**Sampling arm for a Mars rover, with its ground stand**

**Who needs it and why**
- A rover team needs an arm that carries a turret of instruments to rock and back to a dock.
- Two a year: one for flight, one for ground tests. Each comes on a stand that can be rolled and levelled. The turret isn't included.

**What it must do**
- Five powered axes, which hold without power.
- Reach from mounting face to turret axis: at least 1.9 m.
- Swing, from shoulder to turret: at least 170°, 120°, 260°, 200° and 310°.
- Speed: at least 2.5°/s at shoulder and elbow, 4.5°/s at wrist and turret.
- Carry the 40.1 kg turret on Mars. On Earth, hold a 19 kg dummy stretched level, and lift the turret itself briefly.
- On Mars, push for up to a minute: 300 N anywhere in reach, 600 N at a dock within 1 m of the shoulder axes. The push passes within 0.3 m of the wrist and turret axes.
- Measure force and torque at the turret.

**Limits**
- Moving arm: 85 kg. Everything with stand: 600 kg.
- Stand footprint: 1.1 x 1.3 m. It mustn't tip on a 5° slope with arm and turret stretched sideways.
- Dust; surroundings at −80 °C, ready within 2 hours; unpowered nights at −135 °C.

**Must mate with**
- Turret: eight M8 threads and an 8 mm locating hole on a 190 mm circle, round a 110 mm bore. Nothing may stand above this face.
- Four 31-contact Micro-D sockets near the turret; the same type toward the rover.
- 28 V supply, fused at 30 A. Motor controllers stay off the arm.
- Launch restraint: a cable on two anchors at the shoulder, up to 1 kN each.
- Emergency stop on the stand.

**Cost**
- Aim: €400,000 of hardware for each arm with stand, without qualification.

# The design

**What the turret asks of each axis**

I place the axes as azimuth, elevation, elbow, wrist and turret. Links of 165, 840, 715 and 165 mm, with the azimuth axis 308 mm ahead of the mounting face, reach 2.19 m.

With the arm level and the tool face turned outward, the turret gives 40.1 kg x 1.81 m = 73 kg·m about the elevation axis, if its centre of mass lies at that face. I estimate 57 kg·m for the links. That is about 480 N·m on Mars and 1,270 N·m on Earth, or 900 N·m with the dummy.

Pushes add to this:
- Azimuth: 300 N x 2.02 m = 610 N·m.
- Elevation: 300 N x 1.86 m + 480 = 1,040 N·m; at the dock at most 600 + 480 = 1,080.
- Elbow: 600 N x 1.02 m + 220 of weight = 830 N·m.
- Wrist: 600 N x 0.3 m + 45 of weight = 225 N·m. Turret: 180 N·m.

**Links side by side**

A fork at the elbow would have to straddle an actuator 327 mm long, and needs a second bearing. I set the links beside each other instead, so each joint is one closed unit. The upper arm runs 228 mm beside the forearm. The price is twist: the turret hangs 178 mm beside the forearm, which gives 70 N·m on Earth, or 4 MPa in its tube.

**One gearmotor, three reducers**

A strain wave reducer of 160:1 alone would ask 1,000 / (160 x 0.55) = 11.4 N·m of a cold elevation motor. With a 47:1 planetary gearhead before it, 0.24 N·m is enough, and a 50 mm frameless motor of 0.25 N·m gives that. The wrist and turret take 28.9:1. Both versions run at about 4,000 rpm, for 3.2 and 5.2°/s.

| Axis | Worst push | Rated / peak, N·m |
|---|---|---|
| Azimuth | 610 | 1,000 / 1,350 |
| Elevation | 1,080 | 1,000 / 1,350 |
| Elbow | 830 | 819 / 1,147 |
| Wrist, turret | 225, 180 | 216 / 372 |

The reducers are sizes 50, 45 and 32. A 0.5 N·m brake sits on each motor shaft; holding 1,270 N·m asks only 0.17 N·m there.

Each output turns in a back-to-back pair of angular contact bearings. On Earth the whole arm tilts the azimuth pair with about 1,420 N·m. Spacers of 25 mm spread the load centres from 60 to 85 mm, so each bearing sees 17 kN where it would see 24. Both shoulder joints have them.

At the large outputs, two 8 mm dowels on a 60 mm circle can carry the peak alone: 1,350 / 0.06 = 22.5 kN, or 450 MPa in shear. Screws and diamond friction shims carry it too. Shaft, hub and link are reamed together and stay a set.

**Titanium where cold would pinch**

Between assembly and a −135 °C night, an aluminium housing would shrink 0.2 mm more than its 110 mm steel bearing. Titanium stays within about 0.06 mm, so gear housings, output shafts and link fittings are titanium. The tubes are too: an aluminium one would draw 0.17 mm away from its glued socket.

The tubes are 75 x 2. At 1,350 N·m, a row of rivet holes sees 178 MPa even if the fitting takes nothing. Grade 2 yields at about 275, so I take it rather than the dearer alloy. The holes' edges see about three times the plain wall's stress, so their fatigue has to be worked out before release. Each tube end is bonded and has eight rivets. Drums, hubs, motor plates and the shoulder bracket are 7075 aluminium, which is lighter and quicker to cut.

**Eight flat cables through five joints**

The actuators alone need 5 x 24 = 120 circuits at the shoulder, too many for slip rings of reasonable size. The middle of each joint is filled by gears and motor. Open loops would catch on rock.

So eight flexes, each 0.4 x 36 mm, lie on each other as one ribbon. In each joint the ribbon lies in a drum as a loose spiral, between a slot in the hub and a window in the drum's side. The elbow's 296° winds or unwinds it by 0.8 of a turn. Along the upper arm and the forearm it lies in covered trays. Flat guides with a rounded corner back it at the azimuth, at both ends of the upper arm and at the wrist, where it turns in its own plane. A lip seal and a felt ring keep dust out.

Each tray is fast only at its middle saddle. At the others it slides, since aluminium and titanium shrink differently.

**Heat, boards and feedback**

Each joint has a 10 W foil on the gearhead and a 50 W ring on the motor plate. Five joints take 300 W, or 11 A. One round board behind each brake joins the flex to motor, brake, heaters and sensors. A magnetic encoder reads the motor, and a resolver reads the output.

**The tool end**

The force sensor is one titanium piece: a hub, three beams of 18 x 23 mm, and a ring. A 372 N·m tilting moment puts 4.6 kN on one beam, 24 mm from its root, or about 70 MPa in plain bending; the corners at the root see more. The turret plate carries the given bolt circle. Two arms behind it hold the four sockets, so the tool face stays free.

**A stand that doesn't tip**

Sideways, arm and turret would put the centre of mass of an unballasted stand 0.57 m off the middle. Its feet would have to stand 1.1 m apart merely to balance, and the frame would exceed the allowed width. Six steel plates of 48 kg, low between the posts, bring the centre back to 0.27 m; the feet stand at 0.405.

A welded frame needs a jig and a machined mounting face. For two stands a year I choose sawn 90 x 90 slotted profile with laser-cut plates, which serves the cost aim.

**How the pieces are made**

Two a year pays for no moulds or dies. Housings, shafts, drums, hubs and tube fittings are turned and then milled; most brackets are milled from a block; the stand's joining plates, the tray lids and the cable covers are laser-cut. That asks for round bodies, flat faces and inside corners that a cutter can reach. To save set-ups, azimuth and elevation share a housing, wrist and turret share another, and the motor's housing, end bell and shaft are the same in all five joints.

Motors, gearheads, strain wave sets, brakes, resolvers, bearings, lip seals, heaters, connectors and casters are bought.

**Assembly and service**

The stand comes first, then the shoulder bracket with launch anchors and connector bank. Each joint is built aside. The flexes, tested with their plugs on, are threaded and wound from the bank outward, before each spool's lid goes on. Tray lids, outlet frames and covers close round the ribbon from the side. The motor shields go on last, over the plugged boards. The ribbon isn't potted into any joint, so a joint comes off without cutting a flex.

**Check against the brief**

- Five axes and reach: met, 2.19 m against 1.9.
- Swing: met, 190°, 140°, 296°, 227° and 350° against 170°, 120°, 260°, 200° and 310°. Not every combination is free: the controller stops the azimuth at 78° while the upper arm leans back, and folds the elbow past −110° only with the upper arm lowered and the wrist opened.
- Speed: met, 3.2 and 5.2°/s against 2.5 and 4.5.
- Turret on Mars, and dummy on Earth: met, 480 and 900 N·m against 1,000 rated.
- Turret on Earth: for short lifts only, and not yet shown for the stretched arm, 1,270 N·m against a peak of 1,350. The margin is thin: a turret whose centre of mass lies more than about 0.2 m beyond the tool face uses it up. The buyer must give that centre, and the links must be weighed; a bent elbow shortens the lever.
- Pushes: met within peak, 1,080 of 1,350 N·m at elevation, 830 of 1,147 at the elbow and 225 of 372 at the wrist. All three exceed their rated torque, so the minute's limit matters; the elevation motor then gives 0.26 N·m against 0.25.
- Holding without power: met by the brakes, 0.17 N·m against 0.5.
- Force measurement: provided; accuracy to be tested.
- Moving mass: estimated at 70 to 76 kg against 85; to be weighed.
- Total mass: met by estimate, 515 kg against 600.
- Footprint: met, 0.92 x 1.13 m over screw heads and casters, against 1.1 x 1.3.
- Tipping: by estimate beyond 10°, against 5°; to be tested.
- Warm-up: estimated at 80 minutes; to be tested. So are the boards after a −135 °C night, and the dust seals.
- Turret face: met, with the given holes and bore, and screw heads 0.5 mm below it. Sockets: met, four at the turret and nine toward the rover.
- Supply: met, motor limits and brakes add up to 25 A against 30, with heaters off in motion. Emergency stop: met, on the stand's top.
- Launch anchors: 1 kN at a post's top puts 60 N·m on its foot, and about 70 MPa in the bronze just above the foot's flare. Whether the M8 screw keeps the foot shut is still to be calculated. The stowed arm's vibration is to be tested.
- Cost: not costed. Profile stand, grade 2 titanium, shared joints and tool-free processes serve it. Quotes must be gathered and summed against the €400,000.

Two weak spots remain. Warm gears pass more torque than cold ones, so the controller must lower the motor current by each joint's thermistor. And a joint that runs onto its hard stop at full speed loads the stop beyond the drive's peak. The stop pins, of 12 and 6 mm, and their plates must be sized for that blow before release, which then needs a test.

design.py (build123d, millimetres) builds the pieces and their assembly, and ends with product, the parts list, where each made piece names the folder of its shop programs. Its other words: bodies: what moves as one, the first standing still; joins: how the copies of a body hold; joints: a tree, each at 0 in the pose drawn; couples: gears, screws, belts and cables; cables: drawn only; order: each copy with the way it comes from, and how far; show: about six seconds of the product at work; yearly: how many are made in a year; spec: the ratings, loads, sizes and flows of such a product; drives: what moves each axis; tools: tool points with their payload; unit: two parts of one bought reducer or screw; tolerances: datums, sizes and fits that matter, by piece. Part 1 of 5:

FILE: design.py
"""Five-axis sampling arm of a Mars rover, without its tool turret, on a stand of slotted profile."""

import math
from collections import defaultdict
from contextlib import contextmanager
from types import SimpleNamespace as Sizes

from build123d import *


# ---------------------------------------------------------------- fits and threads
FIT, WIDE_FIT = 0.03, 0.06  # a pilot is so much under its bore: in the gearmotors, and at the joints' larger seats
MILLED_FIT = 0.1  # more play where a pilot or its bore is milled
BOND = 0.1  # play of a glued seat
LEAD_IN = 0.5
DOWEL_FIT = 0.02  # a dowel's hole is reamed so much under size where it is pressed in, and over size where it slides
PITCH = {2.18: 0.454, 3: 0.5, 4: 0.7, 5: 0.8, 6: 1, 8: 1.25, 10: 1.5, 12: 1.75}
CORE = {3: 2.5, 4: 3.3, 5: 4.2, 6: 5, 8: 6.8, 10: 8.5, 12: 10.2}
CLEAR = {3: 3.4, 4: 4.5, 5: 5.5, 6: 6.6, 8: 9, 10: 11, 12: 13.5}
HEAD = {3: 5.5, 4: 7, 5: 8.5, 6: 10, 8: 13, 10: 16, 12: 18}  # ISO 4762
KEY = {3: 2.5, 4: 3, 5: 4, 6: 5, 8: 6, 10: 8, 12: 10}
COUNTERBORE = {4: 8, 5: 10, 6: 11, 8: 14, 10: 18}
BUTTON = {3: (5.7, 1.65, 2), 4: (7.6, 2.2, 2.5), 5: (9.5, 2.75, 3), 8: (14, 4.4, 5)}  # ISO 7380: head, its height, key
SUNK = {3: (6.72, 2), 4: (8.96, 2.5)}  # ISO 10642: head, key

# ---------------------------------------------------------------- axes and pose
AZIMUTH_X, AZIMUTH_Y, AZIMUTH_Z = 40, -320, 1408  # centre of the azimuth spool's lid
SHOULDER_OFFSET, UPPER_ARM, FOREARM, WRIST_OFFSET = 165, 840, 715, 165
SPOOL_X, WRIST_SPOOL_X, TURRET_X = -125, -89, -132  # lids of the pitch spools, and the turret axis
LEAN, ELBOW_BEND, WRIST_BEND = 2, -1.5, -2.5
AZIMUTH_OUTLET = 30  # the azimuth spool's outlet looks so far left of ahead
RANGES = {"azimuth": (-102, 88), "elevation": (-7, 133), "elbow": (-138, 158), "wrist": (-12, 215), "turret": (-175, 175)}

# ---------------------------------------------------------------- stand
PROFILE, SLOT_PITCH, SLOT, LIP, SLOT_ROOM, SLOT_DEPTH = 90, 45, 10.2, 4.5, 20, 13.5  # profile 90 x 90, slot 10
STAND_W, STAND_D, POST, OUTRIGGER_AHEAD = 900, 570, 1170, 540
CASTER_H, CASTER_PLATE = 106, 14
POST_FOOT = CASTER_H + CASTER_PLATE + PROFILE
STAND_TOP = POST_FOOT + POST
RAIL_Z = (POST_FOOT + PROFILE / 2, 742, STAND_TOP - PROFILE / 2)
CROSS_RAIL, SIDE_RAIL, OUTRIGGER, UPRIGHT = STAND_W - 2 * PROFILE, STAND_D - 2 * PROFILE, STAND_D + OUTRIGGER_AHEAD, 170
PLATE, PLATE_T, PANEL_T, PANEL_GRIP = 180, 6, 9.5, 13
PLATE_HOLES = [SLOT_PITCH * (k + 0.5) for k in range(4)]
KNEE, KNEE_GAP = 270, 3  # plates under the front corners, which take the twist of the head rail
WEIGHT_D, WEIGHT_T, WEIGHTS = 380, 20, 6  # counterweight between the posts, for the arm stretched sideways with its turret
WEIGHT_X = STAND_W / 2 - PLATE_HOLES[1]
MOUNT_W, MOUNT_H, MOUNT_T = 316, 268, 12
MOUNT_Z = STAND_TOP + UPRIGHT - MOUNT_H
UPRIGHT_X = (MOUNT_W - PROFILE) / 2
CAP_PEG = Sizes(d=5, rib=1, length=10)
STOP_X, STOP_BOX, STOP_BASE_H, STOP_H, STOP_WALL, STOP_FIX, STOP_TRAVEL = -210, 68, 27, 53, 2.5, (20, 27), 5

# ---------------------------------------------------------------- joints; stations are measured along the axis from the spool's lid
HUB_FACE, HUB_WALL, LID_T, RIM_T, DRUM_WALL, RIM_W, DRUM_BLEND = -6, 8, 3, 6, 2, 6, 3
SHELF, FLOOR, SPOOL_W, NOSE, STACK = 56, 62, 65, 74, 76  # drum's inner step, floor and back; housing's front; first bearing
SEAL_W, STOP_T, STOP_SEAT = 5, 4, 57.5
# Drum, hub and link are each centred by a pilot, which enters first, and clocked by one diamond pin. Screws and a diamond friction shim carry the torque:
# at a friction of 0.5 they hold 2,200 N m at a large output and 1,900 at a large drum, 880 at a small output and 700 at a small drum.
LINK_FLANGE, SHAFT_FLANGE, LINK_PILOT_H, DOWEL_OUT = 12, 16, 6, 4
# Two dowels more run from each large shaft through the hub into the link, and two from each shoulder housing into its circular spline. Each pair bears the peak of 1,350 N m
# with no help from friction: 450 and 490 MPa in shear, 250 and 200 MPa on the titanium. Shaft, hub and link are reamed together on their pilots, and then stay a set.
OUTPUT_DRIVE, SPLINE_DRIVE = Sizes(d=8, length=32, seat=12, pcd=60), Sizes(d=5, length=20, seat=10)
DRIVE_SLOT = 1  # a radial slot for one of these dowels, in circular spline or friction shim, is so much longer than wide
SKIRT, DRUM_DOWEL_L, DRUM_DOWEL_TURN = 80, 12, 45
SEPARATOR_T, SEPARATOR_GAP, BARREL_STEP = 3, 0.5, 1.5  # a disc on the drum's step keeps the ribbon off the hard stop; the hub's barrel overlaps its bore
KEY_PIN_TURN, MARK_D = 12, 3.5  # one of a stop plate's pins is set off by so many degrees; one to five holes tell its joint
OUTLET_FLAT, OUTLET_T, OUTLET_GAP, COVER_T, OUTLET_SCREW, OUTLET_SCREW_S, OUTLET_TIE_S, WINDOW_S = 6, 6, 6, 2, 26, 60, 20, 13
HUB_GAP, CLAMP_RING_T, SHIELD_WALL, SHIELD_FLANGE, SHIELD_END = 7, 3, 2, 3, 3
# The output bearings are a matched pair, back to back: the preload is ground into them, and comes when their rings are clamped shut.
# A locknut clamps the inner rings on the shaft's collar. The drum clamps the outer rings on the housing's lip, through a shim that is ground to stand 0.02 proud of the nose.
# A castle socket draws the nut up to 250 N m (small: 120), which clamps with twice the thrust of the joint's largest moment. Thread locker and three set screws hold it there.
LIP_T, LOCKNUT_W, LOCKNUT_PITCH, THREAD_START, RELIEF = 3, 16, 1, STACK - 9, (STACK - 1.5, STACK + 0.5)
CASTLES, CASTLE_W, CASTLE_DEPTH, SET_SCREW, SET_SCREW_Z = 6, 8, 4, 4, 4
SHIM, SHIM_STOCK, SHIM_PLAY = STACK - NOSE, 2.5, 0.6
FOIL = 0.15  # diamond friction shims: under both splines and the drum, and on both faces of the hub
SEAL_GAP, SEAL_FRONT, FELT_START, FELT_W, FELT_ROOM, FELT_SQUEEZE = 0.3, -4, -2.5, 4, 3, 0.3  # a felt ring in the phenolic seal's groove runs on the hub's rim
FOAM_PAD, PAD_T, THIN_PAD_T = (40, 10), 3, 2.2
HUB_SLOT, SLOT_SLIT, SQUEEZE = (46, 13), 1, 0.8  # the flexes' plugs pass the slot; a slit silicone plug, so much too large, then closes it
NOTCH, GROMMET_T = (26, 7), 4  # a flex is laid into a notch in its actuator's rim, in a slit grommet that the shield squeezes shut
# The resolver's lead lies in a groove of the housing. Its plug, 8 x 2.8 over its ears, passes a slot in friction shim, circular spline and motor plate.
# A slit grommet then shuts the plate's slot, and keeps the reducer's grease from brake and board.
LEAD_GROOVE, LEAD_SLOT, LEAD_GROMMET_T = 19, (11, 5), 4
LEAD_CHANNEL = Sizes(w=13, start=46, end=73.5, depth=9.5, corner=3.2, step=44.5, slot=50)  # at the shoulder the lead runs inward under the plate's rim first
LARGE = Sizes(
    name="Large", bearing=(80, 110, 16), inner_ring=90, outer_ring=101, ball=9, lip=102, resolver=(106, 14), boss_gap=5,
    gear="Large", spline=135, spline_w=19, spigot=0, spline_pcd=127, teeth_d=114.3, cup=32, chamber=119,  # strain wave size 45, high-torque type, with a light rim
    boss=72, boss_t=9.6, boss_bore=36, boss_pcd=54, hub_up=5.4, gear_screw=4, gear_screws=16, gear_screw_l=40, boss_screw=10, boss_screw_l=25, plate_screw_l=12, lead=270,
    neck=128, body=146, mouth=135, flange=146, end=214, drum_pcd=119,
    link_screw=8, link_screw_l=35, link_pcd=55, pilot=40, dowel=6, dowel_l=22, dowel_r=33, dowel_turns=(0, 180), shaft_bore=42, hollow=68, set_screw_l=5,
    drum_boss=90, drum_screws=16, drum_dowel=5, stop_r=78, stop_pin=12, stop_pin_l=22, stop_dowel=4, stop_dowels=16,
    hub=106, disc=156, flex_r=60,
    shield=90, shield_l=98, cap=68, cap_l=113, cone=8,
    ratio=47, rated=819, peak=1147, speed=3.2)
SMALL = Sizes(
    name="Small", bearing=(60, 85, 13), inner_ring=68, outer_ring=78, ball=7.5, lip=79, resolver=(86, 12), boss_gap=4,
    gear="Small", spline=110, spline_w=14, spigot=0, spline_pcd=100, teeth_d=81.28, cup=23.8, chamber=86,  # strain wave size 32, high-torque type
    boss=52, boss_t=7, boss_bore=26, boss_pcd=40, hub_up=6.2, gear_screw=5, gear_screws=12, gear_screw_l=35, boss_screw=8, boss_screw_l=20, plate_screw_l=16, lead=120,
    neck=104, body=122, mouth=110, flange=122, end=184, drum_pcd=94,
    link_screw=6, link_screw_l=30, link_pcd=40, pilot=26, dowel=4, dowel_l=20, dowel_r=25, dowel_turns=(0,), shaft_bore=28, hollow=48, set_screw_l=4,
    drum_boss=78, drum_screws=8, drum_dowel=4, stop_r=70, stop_pin=6, stop_pin_l=16, stop_dowel=3, stop_dowels=10,
    hub=84, disc=124, flex_r=51,
    shield=88, shield_l=104, cap=64, cap_l=124, cone=0,
    ratio=28.9, rated=216, peak=372, speed=5.2)
# Azimuth and elevation are large joints with the next stronger gear. Its circular spline is ordered with a light rim, 152 for the stock 170, and is a band of the housing.
SHOULDER_D = 152
SHOULDER = Sizes(**vars(LARGE) | dict(
    gear="Shoulder", spline=SHOULDER_D, spline_w=22, spigot=2.5, spline_pcd=142, teeth_d=127, cup=36, chamber=133,  # strain wave size 50, high-torque type
    boss=80, boss_t=10.7, boss_bore=40, boss_pcd=60, hub_up=2.4, gear_screw=5, gear_screws=12, gear_screw_l=55, boss_screw=12, boss_screw_l=30,
    body=SHOULDER_D, mouth=112, flange=130, rated=1000, peak=1350))
WAVE_RATIO = 160
SHOULDER_EXTRA = 25  # the shoulder's bearings stand so much further apart
RING_T, RING_SEAT, RING_PCD, RING_D, RING_DOWEL, RING_DOWEL_TURN = 20, 112, 140, 158, 6, 135
ELBOW_PAD = Sizes(rise=77, w=108, start=128, screw=8, across=44, along=32, foot=(96, 108))
WRIST_PAD = Sizes(rise=65, w=72, start=86, screw=6, across=28, along=42, foot=(98, 96))
PAD_PILOT, PILOT_H, PAD_SEAT, PAD_DOWEL, PAD_DOWEL_Y, SMALL_BODY_START, COVER_POST_S = 40, 3, 3.5, 6, 27, 124, 193
RIB, RIB_D, LIFTING_THREAD, LIFTING_ANGLES = (86, 108), 145, 6, (140, 160, 180)  # the elbow housing's rib round its bearings; screws blank the threads for a lifting fixture in it
SHOULDER_HOUSING = Sizes(name="Shoulder", g=SHOULDER, extra=SHOULDER_EXTRA, pad=None, entry=-60, hollow_end=122, dowel_turn=0, drum_turns=(90, 0))
ELBOW_HOUSING = Sizes(name="Elbow", g=LARGE, extra=0, pad=ELBOW_PAD, entry=120, hollow_end=104, dowel_turn=180, drum_turns=(90,))
WRIST_HOUSING = Sizes(name="Wrist", g=SMALL, extra=0, pad=WRIST_PAD, entry=270, hollow_end=78, dowel_turn=0, drum_turns=(-90, 0))
for h in (SHOULDER_HOUSING, ELBOW_HOUSING, WRIST_HOUSING):
    h.stack_end = STACK + 2 * h.g.bearing[2] + h.extra
    h.resolver = h.stack_end + LIP_T  # it is bonded in behind lip and collar, and carries no load
    h.lead = h.resolver + h.g.resolver[1] / 2 + 2  # where its lead leaves the stator
    h.boss = h.resolver + h.g.resolver[1] + h.g.boss_gap  # the flexspline's seat
    h.seat = h.boss + h.g.cup + h.g.spigot  # the circular spline's seat
    h.gears = h.boss + FOIL + h.g.cup
    h.plate = h.gears + h.g.spline_w
    h.gearhead = h.plate + h.g.hub_up + HUB_GAP
    h.end = h.g.end + h.extra
    h.pad_s = (h.pad.start + h.end) / 2 if h.pad else None
    h.groove = [(h.g.spline_pcd / 2, h.lead)]  # the lead's radius, and the station from which it has room there
ELBOW_HOUSING.groove = [(60, ELBOW_HOUSING.lead), (LARGE.spline_pcd / 2, ELBOW_PAD.start + 6)]  # it keeps inside the neck
LARGE_SPOOL = Sizes(name="Large", g=LARGE, r=112, shelf=98)
WRIST_SPOOL = Sizes(name="Wrist", g=SMALL, r=85, shelf=74)
TURRET_SPOOL = Sizes(name="Turret", g=SMALL, r=100, shelf=86)
FLOOR_T, FLOOR_START = 3, SPOOL_W + 3  # the plate under the elbow's and the wrist's cover
ELBOW_COVER = Sizes(screws=((38, 100), (38, 150), (-33, 100), (-33, 140)), floor=(-40, 45, 184))
WRIST_COVER = Sizes(screws=((-34, 84), (-32, 118), (25, 84)), floor=(-40, 31, 128))
COVER_POST_L, COVER_POST_STUD = LARGE_SPOOL.r + OUTLET_GAP - LARGE.body // 2, 5
ELEVATION_Z = AZIMUTH_Z - RING_SEAT - 80
FOREARM_X = SPOOL_X + ELBOW_HOUSING.pad_s

# ---------------------------------------------------------------- gearmotor, the same in all joints; stations from the gearhead's back
GEARHEAD_D, GEARHEAD_L, GEARHEAD_PILOT, GEARHEAD_PCD, GEAR_SHAFT = 53, 36, 34, 45, 14
MOTOR_D, MOTOR_L, MOTOR_PILOT, MOTOR_PCD, BELL_T, BELL_SPIGOT = 68, 30, 40, 58, 7, 1.5
STATOR_D, STATOR_BORE, STATOR_L, STATOR_SEAT, WINDING, ROTOR_BORE = 50, 35, 8, 13, 4, 26
ROTOR_BEARING, ROTOR_END, FRONT_BEARING = (8, 16, 5), 6, 2  # bearing 688
SUN_OUT, SUN_L, SUN_FLAT = 12, 10, 2.5
END_WASHER, LARGE_WASHER = (6.4, 18, 1.6), (8.4, 24, 2)  # ISO 7093
WAVE_WASHER = Sizes(bore=12.8, d=15.6, t=0.2, high=0.9)  # 1.9 high when free
BRAKE_D, BRAKE_L, BRAKE_PCD, BRAKE_HUB = 46, 25, 40, 8
BRAKE_SEAT = MOTOR_L + BELL_T
PLATE_HEATER = (58, 88, 0.5)  # a foil ring on the motor plate, 1.5 W a square centimetre
MAGNET_T, BOARD_D, BOARD_PCD, BOARD_T, BOARD_POST = 2.5, 62, 55, 1.6, 30
BOARD_SOCKETS = {"flex": 0, "motor": 100, "hall": 140, "brake": 207, "heater": 239, "resolver": 272}  # angles round the encoder board
SOCKET_R, SOCKET_H = 26, 3  # the sockets' mouths, which look outward
HEATER_PINS, THERMISTOR_PINS = (-1.5, -4.5), (4.5, 1.5)  # feed and return of each, in degrees from the middle of the heater socket
FLEX_PINS_R, MOTOR_PINS_R, PEG_AHEAD, FLEX_PEG, PEG_D = 11, 17, 4.32, 14.35, 3  # Micro-Fit 3.0 sockets: first row of pins, and locating pegs
BOARD_FLAT = 22  # the flex's plug hangs over this edge; it ends at radius 27.5, with its latch inside the shield's cap

# ---------------------------------------------------------------- links
TUBE_D, TUBE_WALL, COLLAR_D, FITTING_BORE = 75, 2, 85, 68
TUBE_BOND = 0.5  # the tube comes within 0.25 of its size; a jig centres it in its sockets, on a line of epoxy paste 0.12 to 0.38 thick
MITRE_REACH, MITRE_STEP, MITRE_L, MITRE_SEAT, MITRE_DROP, MITRE_BORE = 51, 42, 112, 56, 2, 70
FOOT_T, BELL_D, BELL_H = 10, 90, 32
ROOT_FITTING = Sizes(pad=ELBOW_PAD, length=73, seat=23, rivets=(42, 62))
TIP_FITTING = Sizes(pad=WRIST_PAD, length=65, seat=15, rivets=(38, 55))
MITRE_RIVETS, RIVET_D = (72, 98), 4
UPPER_TUBE = UPPER_ARM - 2 * MITRE_SEAT
FOREARM_TUBE = FOREARM - ELBOW_PAD.rise - WRIST_PAD.rise - ROOT_FITTING.seat - TIP_FITTING.seat
UPPER_X = SPOOL_X + HUB_FACE - MITRE_REACH
WRIST_TUBE_D, WRIST_BORE = 66, 50
WRIST_TUBE_X = WRIST_SPOOL_X + HUB_FACE - MITRE_REACH
WRIST_FOOT = WRIST_OFFSET - WRIST_PAD.rise
WRIST_BORE_DEPTH = WRIST_FOOT - FOOT_T - 2
GUIDE_SCREWS, GUIDE_GAP = ((45, -21), (45, -33)), 12
TANG_L, TANG_W, TANG_T, TANG_Z, TANG_FOOT, TANG_SCREW = 100, 84, 7, 44, 6, (62, 18)
SADDLE_T, SADDLE_BAND, SADDLE_SEAT, SADDLE_W, SADDLE_SCREW, SADDLE_TAP_DEPTH = 6, 2, 53, 58, 24, 7
SADDLE_EAR = Sizes(out=47, screw=43.5, head=-5.5, tail=6.5, slit=2.6, root=1.3)  # the band is slit, so it takes any stock tube; a screw draws it onto its glue
# A tray is fast to its middle saddle only. On the others it slides under shoulder screws: cold and the tube's bending move its ends by 0.6 at most, and the slots allow 1.5.
SLIDE = Sizes(d=4, high=4.2, head=(7, 2), thread=5, slot=(7, 4.3))
TRAY_W, TRAY_T, TRAY_FLOOR, TRAY_GROOVE, TRAY_TAB, TRAY_LID = 78, 10, 4, 58, 7, 1.5
UPPER_TABS = [(210 + 53 * k, (14, 34)[k % 2]) for k in range(9)]  # station and length: a short one at each saddle, a long one between
UPPER_TRAY = Sizes(start=186, end=658, saddles=[y for y, _ in UPPER_TABS[::2]], ramps=(), tabs=UPPER_TABS)
FOREARM_TRAY = Sizes(start=184, end=602, saddles=(222, 393, 564), ramps=(194, 592), tabs=tuple((203 + 76 * k, 12) for k in range(6)))
RAMP_W, RAMP_T, RAMP_ANGLE, CLAMP_W, CLAMP_T, CLAMP_SCREW = 66, 3, 30, 14, 9, 26
ROOT_RAMP = Sizes(flat=44, slope=114, clamps=(22, 62))
TIP_RAMP = Sizes(flat=26, slope=66, clamps=(48,))
RAMP_LAP, RAMP_SCREW = 10, 12  # a ramp runs so far past its screws, which stand so far off its middle
FLEX_D, FLEX_W, TAIL_W = 0.4, 36, 22  # a flex's thickness and width, and the width of its tail once it has left the ribbon
FLEX_PITCH, FLEX_BEND, FLEX_LEVEL, LEVEL_PITCH = 5, 8, 17, 4.5
FLEX_STAND_OFF, FLEX_ACROSS, FLEX_SIDE, FLEX_PAST, FLEX_HIGH, LOOP_R = 8, 72, 122, 104, 1472, 108  # the ribbon's way from the connector bank to the shoulder
SPIRAL_TURNS = {"azimuth": 1, "elevation": 1, "elbow": 2, "wrist": 3, "turret": 2}  # whole turns in each spool, which wind and unwind through the joint's range
LEAD_D, LEAD_BEND, LEAD_R = 2, 6.5, 37.5  # leads run along the motor at this radius

# ---------------------------------------------------------------- shoulder
YOKE_SCREWS, YOKE_DOWEL, YOKE_DOWEL_D = (-68, -50, 50, 68), 17.5, 6  # along the elevation ring's top
YOKE_T, YOKE_R, YOKE_RECESS = 30, 88, 154
EAR_L, EAR_SCREW, EAR = 30, (40, 68), ((66, 46), (36, 79))  # two ears brace the ring under the yoke: length, screw, and the corners of the underside
YOKE_X = SPOOL_X + RING_SEAT - RING_T / 2 - AZIMUTH_X
OUTPUT_T, OUTPUT_W, OUTPUT_FRONT, OUTPUT_BACK = 36, 110, 48, 188
OUTPUT_ROWS, OUTPUT_POST, OUTPUT_DOWEL, OUTPUT_DOWEL_L = (82, 172), (-16, 140), 10, 24
OUTPUT_SCREWS, OUTPUT_DOWELS = [(x, y) for x in (-38, 6) for y in OUTPUT_ROWS], [(OUTPUT_POST[0], y) for y in OUTPUT_ROWS]
BRACKET_Z = AZIMUTH_Z - HUB_FACE + OUTPUT_T
BRACKET_W, BRACKET_T, BRACKET_UP, BRACKET_DOWN, BRACKET_L, BRACKET_ROOT, BRACKET_NOSE = 254, 12, 86, 51, 246, 146, (-34, 68)
BRACKET_KNEE, BRACKET_WALL, BRACKET_FLOOR, BRACKET_POCKETS = 112, 7, 10, ((24, 120), (152, 204))
LEDGE, LEDGE_H = 5, 16  # round the foot of the bracket's nose; it runs out into both sides
BRACKET_ROWS, BRACKET_DOWEL = (1434.5, 1501.5), 6
BRACKET_SEAT, BRACKET_SLOT = 9, 9  # depth of the dowels' seats; the second is a slot so long, which points at the first
BRACKET_SCREWS = [(s * (UPRIGHT_X - SLOT_PITCH / 2), z + k * SLOT_PITCH / 2) for s in (-1, 1) for z in BRACKET_ROWS for k in (-1, 1)]
BRACKET_DOWELS = [(s * UPRIGHT_X, sum(BRACKET_ROWS) / 2) for s in (-1, 1)]
LOCKS, LOCK_SEAT_D, LOCK_SEAT_H, LOCK_D, LOCK_H = ((28, -226), (-14, -226)), 40, 18, 20, 60
BIPOD_X, BIPOD_Z, BIPOD_T, BIPOD_LEG, BIPOD_POST_D = 80, 1324, 10, 24, 32
FOOT_W, FOOT_D, FOOT_H = 66, 32, 22
BIPOD_POST = AZIMUTH_Z - HUB_FACE - BIPOD_Z - BIPOD_T
BIPOD_APEX = (AZIMUTH_X + OUTPUT_POST[0], AZIMUTH_Y + OUTPUT_POST[1])
BIPOD_Y = -MOUNT_T - FOOT_D / 2
FRAME_X, FRAME_Y, FRAME_W, FRAME_H, FRAME_FOOT, FRAME_T, FRAME_BEND, FRAME_SCREWS = 24, -135, 136, 142, 29, 3, 4, ((-30, -19), (50, -19))
BANK_PITCH, BANK_Z, SUPPORT_SCREWS = 15, 118, ((86, 38), (86, 70))
PLUG_SCREW, PLUG_FLANGE, PLUG_SHELL, PLUG_CUTOUT, PLUG_CORNER = 14.16, (7.82, 33.66, 2.36), 4.95, (6.6, 24.3), 1.5  # Micro-D MIL-DTL-83513, 31 contacts, mounted behind the panel
JACK_THREAD, JACK_HOLE = 2.18, 3.2  # its jackposts, 2-56 UNC
AZIMUTH_GUIDE_SCREWS, AZIMUTH_GUIDE_GAP = ((-28, 12), (36, 12)), 15

# ---------------------------------------------------------------- tool end
SENSOR_D, SENSOR_BORE, SENSOR_H, SENSOR_RELIEF, SENSOR_HUB, SENSOR_HUB_H, SENSOR_PCD = 160, 132, 40, 4, 60, 30, 148
BEAM, BEAM_H, BEAM_Z, FLEXURE_R, FLEXURE_T, BEAM_ANGLES, GAUGE_R = 18, 23, 6, 54, 4, (30, 150, 270), 41
SENSOR_NOTCH = (FLEX_W + 2, 5)  # the turret's flexes leave through it, behind the turret plate
SENSOR_BOARD_D, SENSOR_BOARD_PCD, SENSOR_BOARD_GAP, SENSOR_FLEX_R = 58, 18, 3, 23
TOOL_T, TOOL_BORE, TOOL_PCD, TOOL_PIN = 10, 110, 190, 8
SENSOR_SOCKET_Z, PLUG_Z = SENSOR_HUB_H + SENSOR_BOARD_GAP + BOARD_T + 2.4, 28
TOOL_OUTLINE = ((68, -130), (125, -94), (125, 70), (72, 137), (58, 122), (58, 96))  # one half
ARM_T, ARM_SCREWS = 3, ((113, -28), (113, 6), (113, 40))
LEFT_ARM = Sizes(side=1, outline=((100, -43), (142, -43), (142, -228), (195, -240), (242, -226), (238, -96), (224, -96), (222, 55), (100, 55)), plugs=((228, -166), (228, -204)), way=(195, 20))
RIGHT_ARM = Sizes(side=-1, outline=((-100, -40), (-100, 52), (-145, 52), (-145, 150), (-207, 150), (-207, 40), (-218, 40), (-218, -106), (-146, -104), (-146, -40)), plugs=((-164, -72), (-178, -72)), way=(-164, 30))


# ================================================================ shapes and holes that many pieces share
DOWN = (Align.CENTER, Align.CENTER, Align.MAX)
UP = (Align.CENTER, Align.CENTER, Align.MIN)
FLIP = Rot(180, 0, 0)


def polar(r, angle):
    return r * math.cos(math.radians(angle)), r * math.sin(math.radians(angle))


def beside(angle, out, across=0):
    """The point that lies so far out along a radius, and so far to its left."""
    return tuple(a + b for a, b in zip(polar(out, angle), polar(across, angle + 90)))


def circle_of(pcd, count, start=0):
    return [polar(pcd / 2, start + 360 * k / count) for k in range(count)]


def frame(origin, x, z):
    return Plane(origin=origin, x_dir=x, z_dir=z).location


def on_top(points, z):
    """Places on a face that looks up."""
    return [Pos(x, y, z) for x, y in points]


def below(points, z):
    """Places on a face that looks down."""
    return [Pos(x, y, z) * FLIP for x, y in points]


def radial(r, angle, z):
    """A place on a cylinder, looking outward."""
    return frame((*polar(r, angle), z), (0, 0, 1), (*polar(1, angle), 0))


def chamfered(points, size=LEAD_IN, but=None):
    """A half section (r, z) with a lead-in on each square outside corner, but for one that is to be rounded."""
    corners = [Vector(p) for p in points]
    turn = math.copysign(1, sum(a.cross(b).Z for a, b in zip(corners, corners[1:] + corners[:1])))
    out = []
    for a, b, c in zip(corners[-1:] + corners, corners, corners[1:] + corners[:1]):
        if b.X > 0 and (b.X, b.Y) != but and turn * (b - a).normalized().cross((c - b).normalized()).Z > 0.95:
            cut = min(size, 0.34 * (b - a).length, 0.34 * (c - b).length)
            out += [b + (a - b).normalized() * cut, b + (c - b).normalized() * cut]
        else:
            out.append(b)
    return [(p.X, p.Y) for p in out]


def half_section(points):
    with BuildSketch(Plane.XZ, mode=Mode.PRIVATE) as section:
        with BuildLine():
            Polyline(*points, close=True)
        make_face()
    return section.sketch


def ring_profile(bore, outside, width, size=LEAD_IN):
    return chamfered([(bore / 2, 0), (outside / 2, 0), (outside / 2, width), (bore / 2, width)], size)


def outline(points, radius=0, big=()):
    """A polygon with rounded corners; big gives (corner, radius) for those that are rounder."""
    with BuildSketch(mode=Mode.PRIVATE) as shape:
        with BuildLine():
            Polyline(*points, close=True)
        make_face()
        radii = {p: radius for p in points} | dict(big)
        for r in sorted(set(radii.values()) - {0}):
            fillet([v for v in shape.vertices() if any(radii[p] == r and math.dist(p, (v.X, v.Y)) < 1e-6 for p in radii)], r)
    return shape.sketch if shape.sketch.face().normal_at().Z > 0 else Sketch([-shape.sketch.face()])


def lobe(r, *corners):
    """A circle drawn out along its tangents to these corners, which run anticlockwise."""
    first, last = (math.degrees(math.atan2(y, x) + s * math.acos(r / math.hypot(x, y))) for s, (x, y) in ((-1, corners[0]), (1, corners[-1])))
    with BuildSketch(mode=Mode.PRIVATE) as shape:
        with BuildLine():
            Polyline(polar(r, first), *corners, polar(r, last))
            CenterArc((0, 0), r, last, (first - last) % 360)
        make_face()
    return shape.sketch if shape.sketch.face().normal_at().Z > 0 else Sketch([-shape.sketch.face()])


def drill(places, d, depth):
    with Locations(*places):
        Cylinder(d / 2, depth, align=DOWN, mode=Mode.SUBTRACT)


def seat_bore(place, d, depth):
    """A milled seat with its lead-in."""
    drill([place], d, depth)
    with Locations(place):
        Cone(d / 2, d / 2 + LEAD_IN, LEAD_IN, align=DOWN, mode=Mode.SUBTRACT)


def tap(places, d, depth):
    """A blind thread, with the core hole that runs on under it."""
    drill(places, d, depth)
    drill(places, CORE[d], depth + 3 * PITCH[d])


def ream(places, d, depth, tight=False):
    drill(places, d + (-DOWEL_FIT if tight else DOWEL_FIT), depth)


def pin_seat(places, d, depth):
    """The hole that slides over a locating pin, with its lead-in."""
    ream(places, d, depth)
    with Locations(*places):
        Cone(d / 2, d / 2 + LEAD_IN, LEAD_IN, align=DOWN, mode=Mode.SUBTRACT)


def drive_slots(points, d, depth):
    """Radial slots from z = 0 upward, whose flanks bear on dowels."""
    for at in points:
        with BuildSketch(mode=Mode.PRIVATE) as slot:
            with Locations(at):
                SlotOverall(d + DRIVE_SLOT, d + DOWEL_FIT, rotation=math.degrees(math.atan2(at[1], at[0])))
        extrude(slot.sketch, depth, mode=Mode.SUBTRACT)


def counterbore(places, d, sunk, depth):
    drill(places, CLEAR[d], depth)
    drill(places, COUNTERBORE[d], sunk)


def countersink(places, d, depth):
    drill(places, CLEAR[d], depth)
    with Locations(*places):
        Cone(0, SUNK[d][0] / 2, SUNK[d][0] / 2, align=DOWN, mode=Mode.SUBTRACT)


def link_screws(g):
    return circle_of(g.link_pcd, 8, 22.5)


def output_dowels(g):
    """The small joints need none."""
    return [] if g is SMALL else circle_of(OUTPUT_DRIVE.pcd, 2, 90)


def link_face(g, face, turn=0):
    """What a link needs to sit on a joint's output: pilot, holes for screws and dowels, and the pin's hole, at this angle. face looks at the hub."""
    seat_bore(face, g.pilot, LINK_FLANGE + 1)
    drill([face * p for p in on_top(link_screws(g), 0)], CLEAR[g.link_screw], LINK_FLANGE + 1)
    pin_seat([face * Pos(*polar(g.dowel_r, turn))], g.dowel, DOWEL_OUT + 3)
    for at in on_top(output_dowels(g), 0):
        pin_seat([face * at], OUTPUT_DRIVE.d, LINK_FLANGE + 1)


def rivet_places(r, rows):
    """Two rows of four round a tube, one turned against the other."""
    return [radial(r, 90 * k + 45 * row + 22.5, z) for row, z in enumerate(rows) for k in range(4)]


# ================================================================ stand
def profile_outline():
    half, side = PROFILE / 2, []
    groove = [(SLOT / 2, 0), (SLOT / 2, LIP), (SLOT_ROOM / 2, LIP), (SLOT_ROOM / 2, 9), (5.5, SLOT_DEPTH)]
    for middle in (-SLOT_PITCH / 2, SLOT_PITCH / 2):
        side += [(middle - u, v - half) for u, v in groove] + [(middle + u, v - half) for u, v in reversed(groove)]
    return four_times([(1.5 - half, -half), *side, (half - 1.5, -half)])


def four_times(points):
    return [p for turn in (lambda x, y: (x, y), lambda x, y: (-y, x), lambda x, y: (-x, -y), lambda x, y: (y, -x)) for p in (turn(*q) for q in points)]


def profile_voids():
    """The cross-shaped room in the middle and one in each corner."""
    cross = four_times([(-14, -14), (-14, -28), (-9.5, -33), (-9.5, -42), (9.5, -42), (9.5, -33), (14, -28)])
    return [cross, *zip(*[four_times([p]) for p in ((35.5, 35.5), (42, 35.5), (42, 42), (35.5, 42))])]


PROFILE_CORES = four_times([(SLOT_PITCH / 2, SLOT_PITCH / 2)])
TIE_HOLES = [(s * UPRIGHT_X + k * SLOT_PITCH / 2, SLOT_PITCH / 2) for s in (-1, 1) for k in (-1, 1)]  # for the screws that tie the uprights down
END_THREAD = 22


def make_profile(length, tapped=0):
    """Along z, about its middle. tapped: 1 for threads in the upper end's core holes, -1 in the lower end's."""
    with BuildPart() as bar:
        with BuildSketch():
            add(outline(profile_outline()))
            for void in profile_voids():
                add(outline(list(void)), mode=Mode.SUBTRACT)
            with Locations(*PROFILE_CORES):
                Circle(CORE[8] / 2, mode=Mode.SUBTRACT)
        extrude(amount=length / 2, both=True)
        if tapped:
            drill((on_top if tapped > 0 else below)(PROFILE_CORES, tapped * length / 2), 8, END_THREAD)
    return bar.part


def make_post():
    return make_profile(POST, 1)


def make_cross_rail():
    return make_profile(CROSS_RAIL)


def make_side_rail():
    return make_profile(SIDE_RAIL)


def make_outrigger():
    return make_profile(OUTRIGGER)


def make_upright():
    return make_profile(UPRIGHT, -1)


def make_head_rail():
    with BuildPart() as rail:
        add(make_profile(CROSS_RAIL))
        drill([frame((x, PROFILE / 2, z), (1, 0, 0), (0, 1, 0)) for z, x in TIE_HOLES], CLEAR[8], PROFILE)
    return rail.part


CORNER_HOLES = [(x, y) for x in PLATE_HOLES for y in PLATE_HOLES if min(x, y) < PROFILE]
TEE_HOLES = [(x, y - PLATE / 2) for x in PLATE_HOLES for y in PLATE_HOLES if x < PROFILE or abs(y - PLATE / 2) < PROFILE / 2]


def make_corner_plate():
    with BuildPart() as plate:
        extrude(outline([(0, 0), (PLATE, 0), (PLATE, PROFILE), (PROFILE, PLATE), (0, PLATE)], 3), PLATE_T)
        drill(on_top(CORNER_HOLES, PLATE_T), CLEAR[8], PLATE_T)
    return plate.part


def make_tee_plate():
    with BuildPart() as plate:
        extrude(outline([(0, -PLATE / 2), (PROFILE, -PLATE / 2), (PLATE, -PROFILE / 2), (PLATE, PROFILE / 2), (PROFILE, PLATE / 2), (0, PLATE / 2)], 3), PLATE_T)
        drill(on_top(TEE_HOLES, PLATE_T), CLEAR[8], PLATE_T)
    return plate.part


KNEE_HOLES = [p for x in PLATE_HOLES for p in ((PROFILE + x, PLATE_HOLES[1]), (PLATE_HOLES[1], PROFILE + x))]


def make_knee_plate():
    """It lies under the head rail and a side rail, round the post."""
    edge, notch = PROFILE / 2 + KNEE_GAP, PROFILE + KNEE_GAP
    with BuildPart() as plate:
        extrude(outline([(notch, edge), (KNEE, edge), (KNEE, PROFILE), (PROFILE, KNEE), (edge, KNEE), (edge, notch), (notch, notch)], 3), PLATE_T)
        drill(on_top(KNEE_HOLES, PLATE_T), CLEAR[8], PLATE_T)
    return plate.part


def make_panel(level):
    """It stands on the floor of the lower rail's slot."""
    with BuildPart() as panel:
        Box(CROSS_RAIL + 2 * PANEL_GRIP, RAIL_Z[level + 1] - RAIL_Z[level] - PROFILE + SLOT_DEPTH + PANEL_GRIP, PANEL_T, align=(Align.CENTER, Align.MIN, Align.CENTER))
    return panel.part


def make_lower_panel():
    return make_panel(0)


def make_upper_panel():
    return make_panel(1)


def make_caster_plate():
    with BuildPart() as plate:
        with BuildSketch():
            RectangleRounded(PROFILE - 10, PROFILE - 10, 8)
        extrude(amount=CASTER_PLATE)
        counterbore(below(PROFILE_CORES, 0), 8, CASTER_PLATE - PLATE_T, CASTER_PLATE)
        drill([FLIP], 12, CASTER_PLATE)
    return plate.part


WEIGHT_HOLES = [(s * WEIGHT_X, k * SLOT_PITCH / 2) for s in (-1, 1) for k in (-1, 1)]


def make_counterweight():
    with BuildPart() as weight:
        with BuildSketch():
            RectangleRounded(STAND_W - PROFILE, WEIGHT_D, 15)
        extrude(amount=WEIGHT_T)
        drill(on_top(WEIGHT_HOLES, WEIGHT_T), CLEAR[8], WEIGHT_T)
    return weight.part


MOUNT_SCREWS = [(x + k * SLOT_PITCH / 2, RAIL_Z[2] + SLOT_PITCH / 2) for x in (-10, 90) for k in (-1, 1)]
FOOT_SCREWS = [(s * BIPOD_X + k * SLOT_PITCH / 2, RAIL_Z[2] - SLOT_PITCH / 2) for s in (-1, 1) for k in (-1, 1)]


def make_mounting_plate():
    with BuildPart() as plate:
        with BuildSketch():
            RectangleRounded(MOUNT_W, MOUNT_H, 4, align=(Align.CENTER, Align.MIN))
        extrude(amount=MOUNT_T)
        drill(on_top([(x, z - MOUNT_Z) for x, z in BRACKET_SCREWS + MOUNT_SCREWS + FOOT_SCREWS], MOUNT_T), CLEAR[8], MOUNT_T)
        ream(on_top([(x, z - MOUNT_Z) for x, z in BRACKET_DOWELS], MOUNT_T), BRACKET_DOWEL, MOUNT_T, tight=True)
    return plate.part


# ================================================================ shoulder bracket and what it carries
def bracket_side(depth, inset=0):
    """Left and right edge of the bracket's body, so far in front of its back."""
    share = (depth - BRACKET_T) / (BRACKET_L - BRACKET_T)
    return [(s * BRACKET_ROOT / 2 + share * (nose - s * BRACKET_ROOT / 2) - s * inset, -depth) for s, nose in zip((-1, 1), BRACKET_NOSE)]


BRACKET_STUDS, BRACKET_PINS = ([(AZIMUTH_X + x, AZIMUTH_Y + y + MOUNT_T) for x, y in holes] for holes in (OUTPUT_SCREWS, OUTPUT_DOWELS))
FRAME_STUDS = [(x, FRAME_Y + y + MOUNT_T) for x, y in FRAME_SCREWS]
NOSE_HOLES = [frame((x, -BRACKET_L, z), (1, 0, 0), (0, -1, 0)) for x, z in ((-20, 42), (25, 42), (25, 72))]


def bracket_back(holes):
    return [frame((x, 0, z - BRACKET_Z), (1, 0, 0), (0, 1, 0)) for x, z in holes]


def make_shoulder_bracket():
    root, nose = bracket_side(BRACKET_T), bracket_side(BRACKET_L)
    plan = [(-BRACKET_W / 2, 0), (-BRACKET_W / 2, -BRACKET_T), root[0], *nose, root[1], (BRACKET_W / 2, -BRACKET_T), (BRACKET_W / 2, 0)]
    with BuildPart() as bracket:
        with BuildSketch(Plane.XY.offset(-BRACKET_DOWN)):
            add(outline(plan, big=[(p, 11) for p in root] + [(p, 8) for p in nose]))
        extrude(amount=BRACKET_DOWN + BRACKET_UP)
        ledge = bracket_side(BRACKET_L + LEDGE, -LEDGE)
        extrude(outline(ledge + bracket_side(BRACKET_KNEE, 1)[::-1], big=[(p, 8 + LEDGE) for p in ledge]), LEDGE_H)
        with BuildSketch(Plane.YZ):  # the underside rises from the flange to the seat of the output bracket
            add(outline([(-BRACKET_T, -BRACKET_DOWN), (-BRACKET_KNEE, 0), (-BRACKET_L, 0), (-BRACKET_L, -BRACKET_DOWN)]))
        extrude(amount=BRACKET_W, both=True, mode=Mode.SUBTRACT)
        with BuildSketch(Plane.XY.offset(BRACKET_FLOOR)):
            for near, far in BRACKET_POCKETS:
                add(outline(bracket_side(far, BRACKET_WALL) + bracket_side(near, BRACKET_WALL)[::-1], 13))
        extrude(amount=BRACKET_UP, mode=Mode.SUBTRACT)
        drill(bracket_back(BRACKET_SCREWS), CLEAR[8], BRACKET_T + 1)
        hole, slot = bracket_back(BRACKET_DOWELS)
        pin_seat([hole], BRACKET_DOWEL, BRACKET_SEAT)
        with BuildSketch(Plane(slot)):
            SlotOverall(BRACKET_SLOT, BRACKET_DOWEL + DOWEL_FIT)
        extrude(amount=-BRACKET_SEAT, mode=Mode.SUBTRACT)
        chamfer(bracket.edges(Select.LAST).group_by(Axis.Y)[-1], LEAD_IN)
        tap(below(BRACKET_STUDS, 0), 10, 23)
        pin_seat(below(BRACKET_PINS, 0), OUTPUT_DOWEL, OUTPUT_DOWEL_L / 2 + 2)
        tap(on_top(LOCKS, BRACKET_UP), 8, 14)
        tap(on_top(FRAME_STUDS, BRACKET_UP), 5, 11)
        drill(NOSE_HOLES, 9.5, 5)  # sockets for the ground handling fixture
    return bracket.part


OUTPUT_SUNK = 11


def make_output_bracket():
    half = OUTPUT_W / 2
    with BuildPart() as bracket:
        extrude(outline([(-half, -OUTPUT_FRONT), (half, -OUTPUT_FRONT), (half, 66), (22, OUTPUT_BACK), (-half, OUTPUT_BACK)], 8), OUTPUT_T)
        drill([Pos(0, 0, OUTPUT_T)], MITRE_BORE + 2, OUTPUT_T - LINK_FLANGE)
        link_face(LARGE, FLIP)
        with BuildSketch():  # slots that leave a thermal flexure along each side
            with Locations((-half + 10, 40), (half - 10, 40)):
                SlotOverall(44, 12, rotation=90)
        extrude(amount=OUTPUT_T, mode=Mode.SUBTRACT)
        with BuildSketch(Plane.XY.offset(LINK_FLANGE)):
            with Locations((-14, 111)):
                RectangleRounded(66, 32, 8)
        extrude(amount=OUTPUT_T, mode=Mode.SUBTRACT)
        counterbore(below(OUTPUT_SCREWS, 0), 10, OUTPUT_SUNK, OUTPUT_T)
        ream(on_top(OUTPUT_DOWELS, OUTPUT_T), OUTPUT_DOWEL, OUTPUT_DOWEL_L / 2 + 1, tight=True)
        tap(below([OUTPUT_POST], 0), 10, 23)
        tap([frame((x, -OUTPUT_FRONT, z), (1, 0, 0), (0, -1, 0)) for x, z in AZIMUTH_GUIDE_SCREWS], 4, 10)
    return bracket.part


def make_bipod():
    apex = Vector(BIPOD_APEX[0], BIPOD_APEX[1] - BIPOD_Y)
    with BuildPart() as bipod:
        with BuildSketch() as legs:
            for side in (-1, 1):
                SlotCenterPoint((apex + Vector(side * BIPOD_X, 0)) / 2, apex, BIPOD_LEG)
            with Locations(apex):
                Circle(BIPOD_POST_D / 2 + 2)
            fillet(legs.vertices().sort_by_distance(apex)[:3], 6)
        extrude(amount=BIPOD_T)
        drill(on_top([(-BIPOD_X, 0), (BIPOD_X, 0)], BIPOD_T), CLEAR[8], BIPOD_T)
        drill(on_top([(apex.X, apex.Y)], BIPOD_T), CLEAR[10], BIPOD_T)
    return bipod.part


FOOT_SUNK = 9


def make_bipod_foot():
    """z is the way out of the mounting plate; the bipod lies on the +y side."""
    with BuildPart() as foot:
        with BuildSketch():
            with Locations((0, BIPOD_Z - FOOT_H / 2 - FOOT_SCREWS[0][1])):
                RectangleRounded(FOOT_W, FOOT_H, 3)
        extrude(amount=FOOT_D)
        counterbore(on_top(circle_of(SLOT_PITCH, 2), FOOT_D), 8, FOOT_SUNK, FOOT_D)
        drill([frame((0, BIPOD_Z - FOOT_SCREWS[0][1], FOOT_D / 2), (1, 0, 0), (0, 1, 0))], 8, FOOT_H)
    return foot.part


def turned(profile):
    with BuildPart() as piece:
        revolve(half_section(profile), Axis.Z)
    return piece.part


def bipod_post_profile():
    return ring_profile(CLEAR[10], BIPOD_POST_D, BIPOD_POST)


def make_bipod_post():
    return turned(bipod_post_profile())


def lock_seat_profile():
    """Where the launch restraint sits; its cable and cutter are left out."""
    r = LOCK_SEAT_D / 2
    return chamfered([(CLEAR[8] / 2, 0), (r, 0), (r, LOCK_SEAT_H - 4), (r - 4, LOCK_SEAT_H), (CLEAR[8] / 2, LOCK_SEAT_H)])


def make_lock_seat():
    return turned(lock_seat_profile())


def lock_post_profile():
    r = LOCK_D / 2
    return chamfered([(CLEAR[8] / 2, 0), (r + 4, 0), (r + 4, 4), (r, 8), (r, LOCK_H), (CLEAR[8] / 2, LOCK_H)])


def make_lock_post():
    return turned(lock_post_profile())


BANK = [(FRAME_X + (k - 4) * BANK_PITCH, BANK_Z) for k in range(9)]


def plug_screws(plugs):
    return [(x, y + s * PLUG_SCREW) for x, y in plugs for s in (-1, 1)]

def plug_cutouts(plugs):
    """The jackposts' holes run into the shell's opening, as the laser leaves no web so thin."""
    with BuildSketch(mode=Mode.PRIVATE) as cutouts:
        with Locations(*plugs):
            RectangleRounded(*PLUG_CUTOUT, PLUG_CORNER)
            SlotCenterToCenter(2 * PLUG_SCREW, JACK_HOLE, rotation=90)
    return cutouts.sketch


def make_connector_frame():
    """It stands on its foot, with its back on y = 0."""
    front = frame((0, -FRAME_T, 0), (1, 0, 0), (0, -1, 0))
    with BuildPart() as bracket:
        with BuildSketch(Plane.YZ.offset(FRAME_X)):
            add(outline([(0, 0), (0, FRAME_H), (-FRAME_T, FRAME_H), (-FRAME_T, FRAME_T), (-FRAME_FOOT, FRAME_T), (-FRAME_FOOT, 0)], big=[((0, 0), FRAME_T + FRAME_BEND), ((-FRAME_T, FRAME_T), FRAME_BEND)]))
        extrude(amount=FRAME_W / 2, both=True)
        with BuildSketch(Plane(front)):
            add(plug_cutouts(BANK))
        extrude(amount=-FRAME_T, mode=Mode.SUBTRACT)
        drill([front * p for p in on_top(SUPPORT_SCREWS, 0)], 3, FRAME_T)
        drill(on_top(FRAME_SCREWS, FRAME_T), CLEAR[5], FRAME_T)
    return bracket.part


def make_flex_support():
    with BuildPart() as support:
        with BuildSketch():
            add(outline([(79, 26), (98, 26), (98, -47), (156, -47), (156, 76), (125, 88), (79, 88)], 4))
            with Locations((129, -22), (129, 2)):  # windows for the harness ties
                RectangleRounded(22, 18, 3, mode=Mode.SUBTRACT)
        extrude(amount=FRAME_T)
        drill(on_top(SUPPORT_SCREWS, FRAME_T), CLEAR[3], FRAME_T)
    return support.part


def make_azimuth_guide():
    with BuildPart() as guide:
        extrude(outline([(-36, 2), (47, 2), (47, 80), (-36, 80)], 3, [((-36, 80), 70)]), COVER_T)
        drill(on_top(AZIMUTH_GUIDE_SCREWS, COVER_T), CLEAR[4], COVER_T)
    return guide.part


YOKE_SUNK = 9
YOKE_BOLTS = [(y, RING_T / 2) for y in YOKE_SCREWS] + [(s * EAR_SCREW[1], EAR_SCREW[0]) for s in (-1, 1)]  # across the ring, and along its axis
YOKE_PINS = [(s * YOKE_DOWEL, RING_T / 2) for s in (-1, 1)]
RING_PIN = polar(RING_PCD / 2, RING_DOWEL_TURN)  # it only clocks: twelve screws hold 1,850 N m by friction


def over_ring(holes):
    return on_top([(YOKE_X - RING_T / 2 + along, -SHOULDER_OFFSET - across) for across, along in holes], YOKE_T)


def make_azimuth_yoke():
    """It is solid, since the whole arm's moment bends it."""
    left, right, front = -RING_D / 2, YOKE_X + RING_T / 2 + EAR_L + 3, -SHOULDER_OFFSET - RING_D / 2
    with BuildPart() as yoke:
        extrude(lobe(YOKE_R, (left, front), (right, front)), YOKE_T)
        seat_bore(FLIP, SHOULDER.neck + MILLED_FIT, YOKE_T)
        drill([Pos(0, 0, YOKE_T)], YOKE_RECESS, YOKE_T - RING_T)
        drill(on_top(circle_of(RING_PCD, 12), RING_T), CLEAR[6], RING_T)
        pin_seat(below([polar(RING_PCD / 2, -RING_DOWEL_TURN - AZIMUTH_OUTLET)], 0), RING_DOWEL, RING_T)
        counterbore(over_ring(YOKE_BOLTS), 8, YOKE_SUNK, YOKE_T)
        pin_seat([at * Pos(0, 0, -YOKE_T) * FLIP for at in over_ring(YOKE_PINS)], YOKE_DOWEL_D, YOKE_T)
    return yoke.part


RING_TOP = AZIMUTH_Z - RING_SEAT - ELEVATION_Z


def ring_top(holes):
    return [frame((RING_TOP, across, along), (0, 1, 0), (1, 0, 0)) for across, along in holes]


def make_elevation_ring():
    r = RING_D / 2
    with BuildPart() as ring:
        extrude(lobe(r, (RING_TOP, -r), (RING_TOP, r)), RING_T)
        with BuildSketch(Plane.XY.offset(RING_T)):
            add(outline([(RING_TOP, EAR[0][1]), (RING_TOP, r), *reversed(EAR)]))
            mirror(about=Plane.XZ)
        extrude(amount=EAR_L)
        seat_bore(Pos(0, 0, RING_T), SHOULDER.neck + MILLED_FIT, RING_T)
        drill(on_top(circle_of(RING_PCD, 12), RING_T), CLEAR[6], RING_T)
        pin_seat(on_top([RING_PIN], RING_T), RING_DOWEL, RING_T)
        tap(ring_top(YOKE_BOLTS), 8, 16)
        ream(ring_top(YOKE_PINS), YOKE_DOWEL_D, 9, tight=True)
    return ring.part


# ================================================================ actuators
def pad_swing(pad):
    return math.ceil(math.hypot(pad.rise, pad.w / 2)) + 1


def housing_profile(h):
    """As turned: a housing with a pad is round out to the pad's corners, and the neck behind the elbow's rib is plunged afterwards. The shoulder's ends at its circular spline."""
    g, neck, chamber, stator = h.g, (h.g.neck - FIT) / 2, h.g.chamber / 2, (h.g.resolver[0] + FIT) / 2
    room = [(chamber, h.seat), (chamber, h.boss - g.boss_gap), (stator, h.boss - g.boss_gap)] if chamber > stator else [(stator, h.seat)]
    if h.pad:
        rib = [(neck, RIB[0]), (RIB_D / 2, RIB[0]), (RIB_D / 2, h.pad.start)] if h is ELBOW_HOUSING else [(neck, h.pad.start)]
        back = [*rib, (pad_swing(h.pad), h.pad.start), (pad_swing(h.pad), h.end), (g.spline / 2, h.end), (g.spline / 2, h.seat)]
    else:
        back = [(neck, RING_SEAT), (g.body / 2, RING_SEAT), (g.body / 2, h.seat)]
    return chamfered([(g.bearing[1] / 2, NOSE + FOIL), (neck, NOSE + FOIL), *back, *room, (stator, h.resolver), (g.lip / 2, h.resolver), (g.lip / 2, h.stack_end), (g.bearing[1] / 2, h.stack_end)])


def drum_screws(g):
    return circle_of(g.drum_pcd, g.drum_screws, 180 / g.drum_screws)


def drum_dowel(g, turn=0):
    return polar(g.drum_pcd / 2, DRUM_DOWEL_TURN + turn)


def spline_screws(g, turn=0):
    return circle_of(g.spline_pcd, g.gear_screws, 180 / g.gear_screws + turn)


def spline_dowels(g, turn=0):
    return circle_of(g.spline_pcd, 2, turn) if g is SHOULDER else []


def shield_screws(g, notch_at=0):
    return circle_of((g.flange + g.mouth) / 2, 6, notch_at + 30)


def pad_face(h):
    return frame((h.pad.rise, 0, h.pad_s), (0, 0, 1), (1, 0, 0))


def pad_screws(pad):
    return [(s * pad.along, k * pad.across) for s in (-1, 1) for k in (-1, 1)]


def groove_ends(h, r):
    """Of the housing's groove for the resolver's lead, which lies at radius r, between two of the circular spline's screws."""
    return [polar(end, h.g.lead + h.entry) for end in (LEAD_R - 5, r + 1.5)]


def plate_slot_r(g):
    return LEAD_CHANNEL.slot if g is SHOULDER else g.spline_pcd / 2


def lead_slot(g, r, start, length):
    """Cuts the slot that the resolver's plug passes."""
    with BuildSketch(mode=Mode.PRIVATE) as slot:
        with Locations(polar(r, g.lead)):
            SlotOverall(*LEAD_SLOT, rotation=g.lead + 90)
    extrude(Pos(0, 0, start) * slot.sketch, length, mode=Mode.SUBTRACT)


def notch(g, rim, angle=0):
    """Where the flex comes in, under the shield's flange."""
    with Locations(Rot(0, 0, angle) * Pos(g.mouth / 2 - 2, 0, rim)):
        Box((g.body - g.mouth) / 2 + 3, *NOTCH, align=(Align.MIN, Align.CENTER, Align.MAX), mode=Mode.SUBTRACT)


def recess(r, start, end):
    """Hollows a bore out between two stations."""
    with Locations((0, 0, start)):
        Cylinder(r, end - start, align=UP, mode=Mode.SUBTRACT)


COVER_POST_AT, LIFTING_AT = radial(LARGE.body / 2, 90, COVER_POST_S), [radial(RIB_D / 2, angle, sum(RIB) / 2) for angle in LIFTING_ANGLES]


def make_gear_housing(h):
    g, pad = h.g, h.pad
    with BuildPart() as housing:
        revolve(half_section(housing_profile(h)), Axis.Z)
        if pad:
            for d, end in [(g.body, h.end)] + [(g.neck + 1, SMALL_BODY_START)] * (g is SMALL):
                with BuildSketch(Plane.XY.offset(pad.start)):
                    Circle(pad_swing(pad) + 1)
                    add(lobe(d / 2, (pad.rise, -pad.w / 2), (pad.rise, pad.w / 2)), mode=Mode.SUBTRACT)
                extrude(amount=end - pad.start, mode=Mode.SUBTRACT)
            seat_bore(pad_face(h), PAD_PILOT, PAD_SEAT)
            tap([pad_face(h) * p for p in on_top(pad_screws(pad), 0)], pad.screw, 12)
            ream([pad_face(h) * Pos(0, PAD_DOWEL_Y)], PAD_DOWEL, 9, tight=True)
            tap(on_top(shield_screws(g, h.entry), h.end), 3, 6)
            notch(g, h.end, h.entry)
        else:
            tap(below(circle_of(RING_PCD, 12), RING_SEAT), 6, 12)
            ream(below([RING_PIN], RING_SEAT), RING_DOWEL, 9, tight=True)
            ream(on_top(spline_dowels(g, h.entry), h.seat), SPLINE_DRIVE.d, SPLINE_DRIVE.seat + 1, tight=True)
        tap(below(drum_screws(g), NOSE + FOIL), 4, 10)
        ream(below([drum_dowel(g, turn) for turn in h.drum_turns], NOSE + FOIL), g.drum_dowel, 9, tight=True)  # one for each joint that takes this housing
        tap(on_top(spline_screws(g, h.entry), h.seat), g.gear_screw, 11)
        for r, start in h.groove:  # the resolver's stator slides in from behind, with its lead in this groove
            inner, outer = (Vector(end) for end in groove_ends(h, r))
            with BuildSketch(Plane.XY.offset(start - LEAD_D)):
                with Locations((inner + outer) / 2):
                    SlotOverall((outer - inner).length, LEAD_GROOVE, rotation=g.lead + h.entry)
            extrude(amount=h.seat - start + LEAD_D, mode=Mode.SUBTRACT)
        if h is ELBOW_HOUSING:
            revolve(half_section([(g.neck / 2, RIB[1]), (RIB_D, RIB[1]), (RIB_D, pad.start), (g.neck / 2, pad.start)]), Axis.Z, mode=Mode.SUBTRACT)
            drill([COVER_POST_AT], 4, (g.body - g.spline) / 2 + 1)
            tap(LIFTING_AT, LIFTING_THREAD, 9.5)
    return housing.part


def make_shoulder_housing():
    return make_gear_housing(SHOULDER_HOUSING)


def make_elbow_housing():
    return make_gear_housing(ELBOW_HOUSING)


def make_wrist_housing():
    return make_gear_housing(WRIST_HOUSING)


SHAFT_END, SHAFT_CAP, LOCKNUT_START = HUB_FACE + HUB_WALL, 24, STACK - LOCKNUT_W


def shaft_profile(h):
    """From the front: the hub's pilot, the locknut's thread, the bearings' seat, the collar and the resolver's seat."""
    g, r, bore, floor = h.g, h.g.bearing[0] / 2, h.g.shaft_bore / 2, h.boss - SHAFT_CAP
    hollow = [(bore, h.hollow_end), (g.hollow / 2, h.hollow_end), (g.hollow / 2, SHAFT_END + SHAFT_FLANGE), (bore, SHAFT_END + SHAFT_FLANGE)]
    spigot, rotor = (g.boss_bore - FIT) / 2, r - FIT / 2
    outside = chamfered([(bore, SHAFT_END), (r - 1, SHAFT_END), (r - 1, THREAD_START - 1), (r, THREAD_START), (r, h.stack_end), (g.inner_ring / 2, h.stack_end), (g.inner_ring / 2, h.resolver),
                         (rotor, h.resolver), (rotor, h.boss), (spigot, h.boss), (spigot, h.boss + 5), (0, h.boss + 5), (0, floor), (bore, floor)])
    return outside + hollow


def hub_screws(g):
    """Three corners of a square, so that the hub fits one way only."""
    return circle_of(2 * g.dowel_r, 4, 45)[:3]


def boss_screws(g):
    return circle_of(g.boss_pcd, 8)


def make_output_shaft(h):
    g, r = h.g, h.g.bearing[0] / 2
    with BuildPart() as shaft:
        revolve(half_section(shaft_profile(h)), Axis.Z)
        revolve(half_section([(r - 1, RELIEF[0]), (r, RELIEF[0]), (r, RELIEF[1]), (r - 1, RELIEF[1])]), Axis.Z, mode=Mode.SUBTRACT)
        drill(below(link_screws(g), SHAFT_END), g.link_screw, SHAFT_FLANGE)
        ream(below([polar(g.dowel_r, h.dowel_turn)], SHAFT_END), g.dowel, g.dowel_l - HUB_WALL - DOWEL_OUT + 2, tight=True)
        for at in below(output_dowels(g), SHAFT_END):
            ream([at], OUTPUT_DRIVE.d, OUTPUT_DRIVE.seat + 1, tight=True)
        tap(below(hub_screws(g), SHAFT_END), 4, 10)
        tap(on_top(boss_screws(g), h.boss), g.boss_screw, 1.6 * g.boss_screw)
    return shaft.part


def make_shoulder_shaft():
    return make_output_shaft(SHOULDER_HOUSING)


def make_elbow_shaft():
    return make_output_shaft(ELBOW_HOUSING)


def make_wrist_shaft():
    return make_output_shaft(WRIST_HOUSING)


def inner_spacer_profile():
    return ring_profile(LARGE.bearing[0] + BOND, LARGE.inner_ring - 2, SHOULDER_EXTRA)  # both spacers are ground to length together, and so keep the pair's preload


def make_inner_spacer():
    return turned(inner_spacer_profile())


def outer_spacer_profile():
    return ring_profile(LARGE.lip, LARGE.bearing[1] - BOND, SHOULDER_EXTRA)
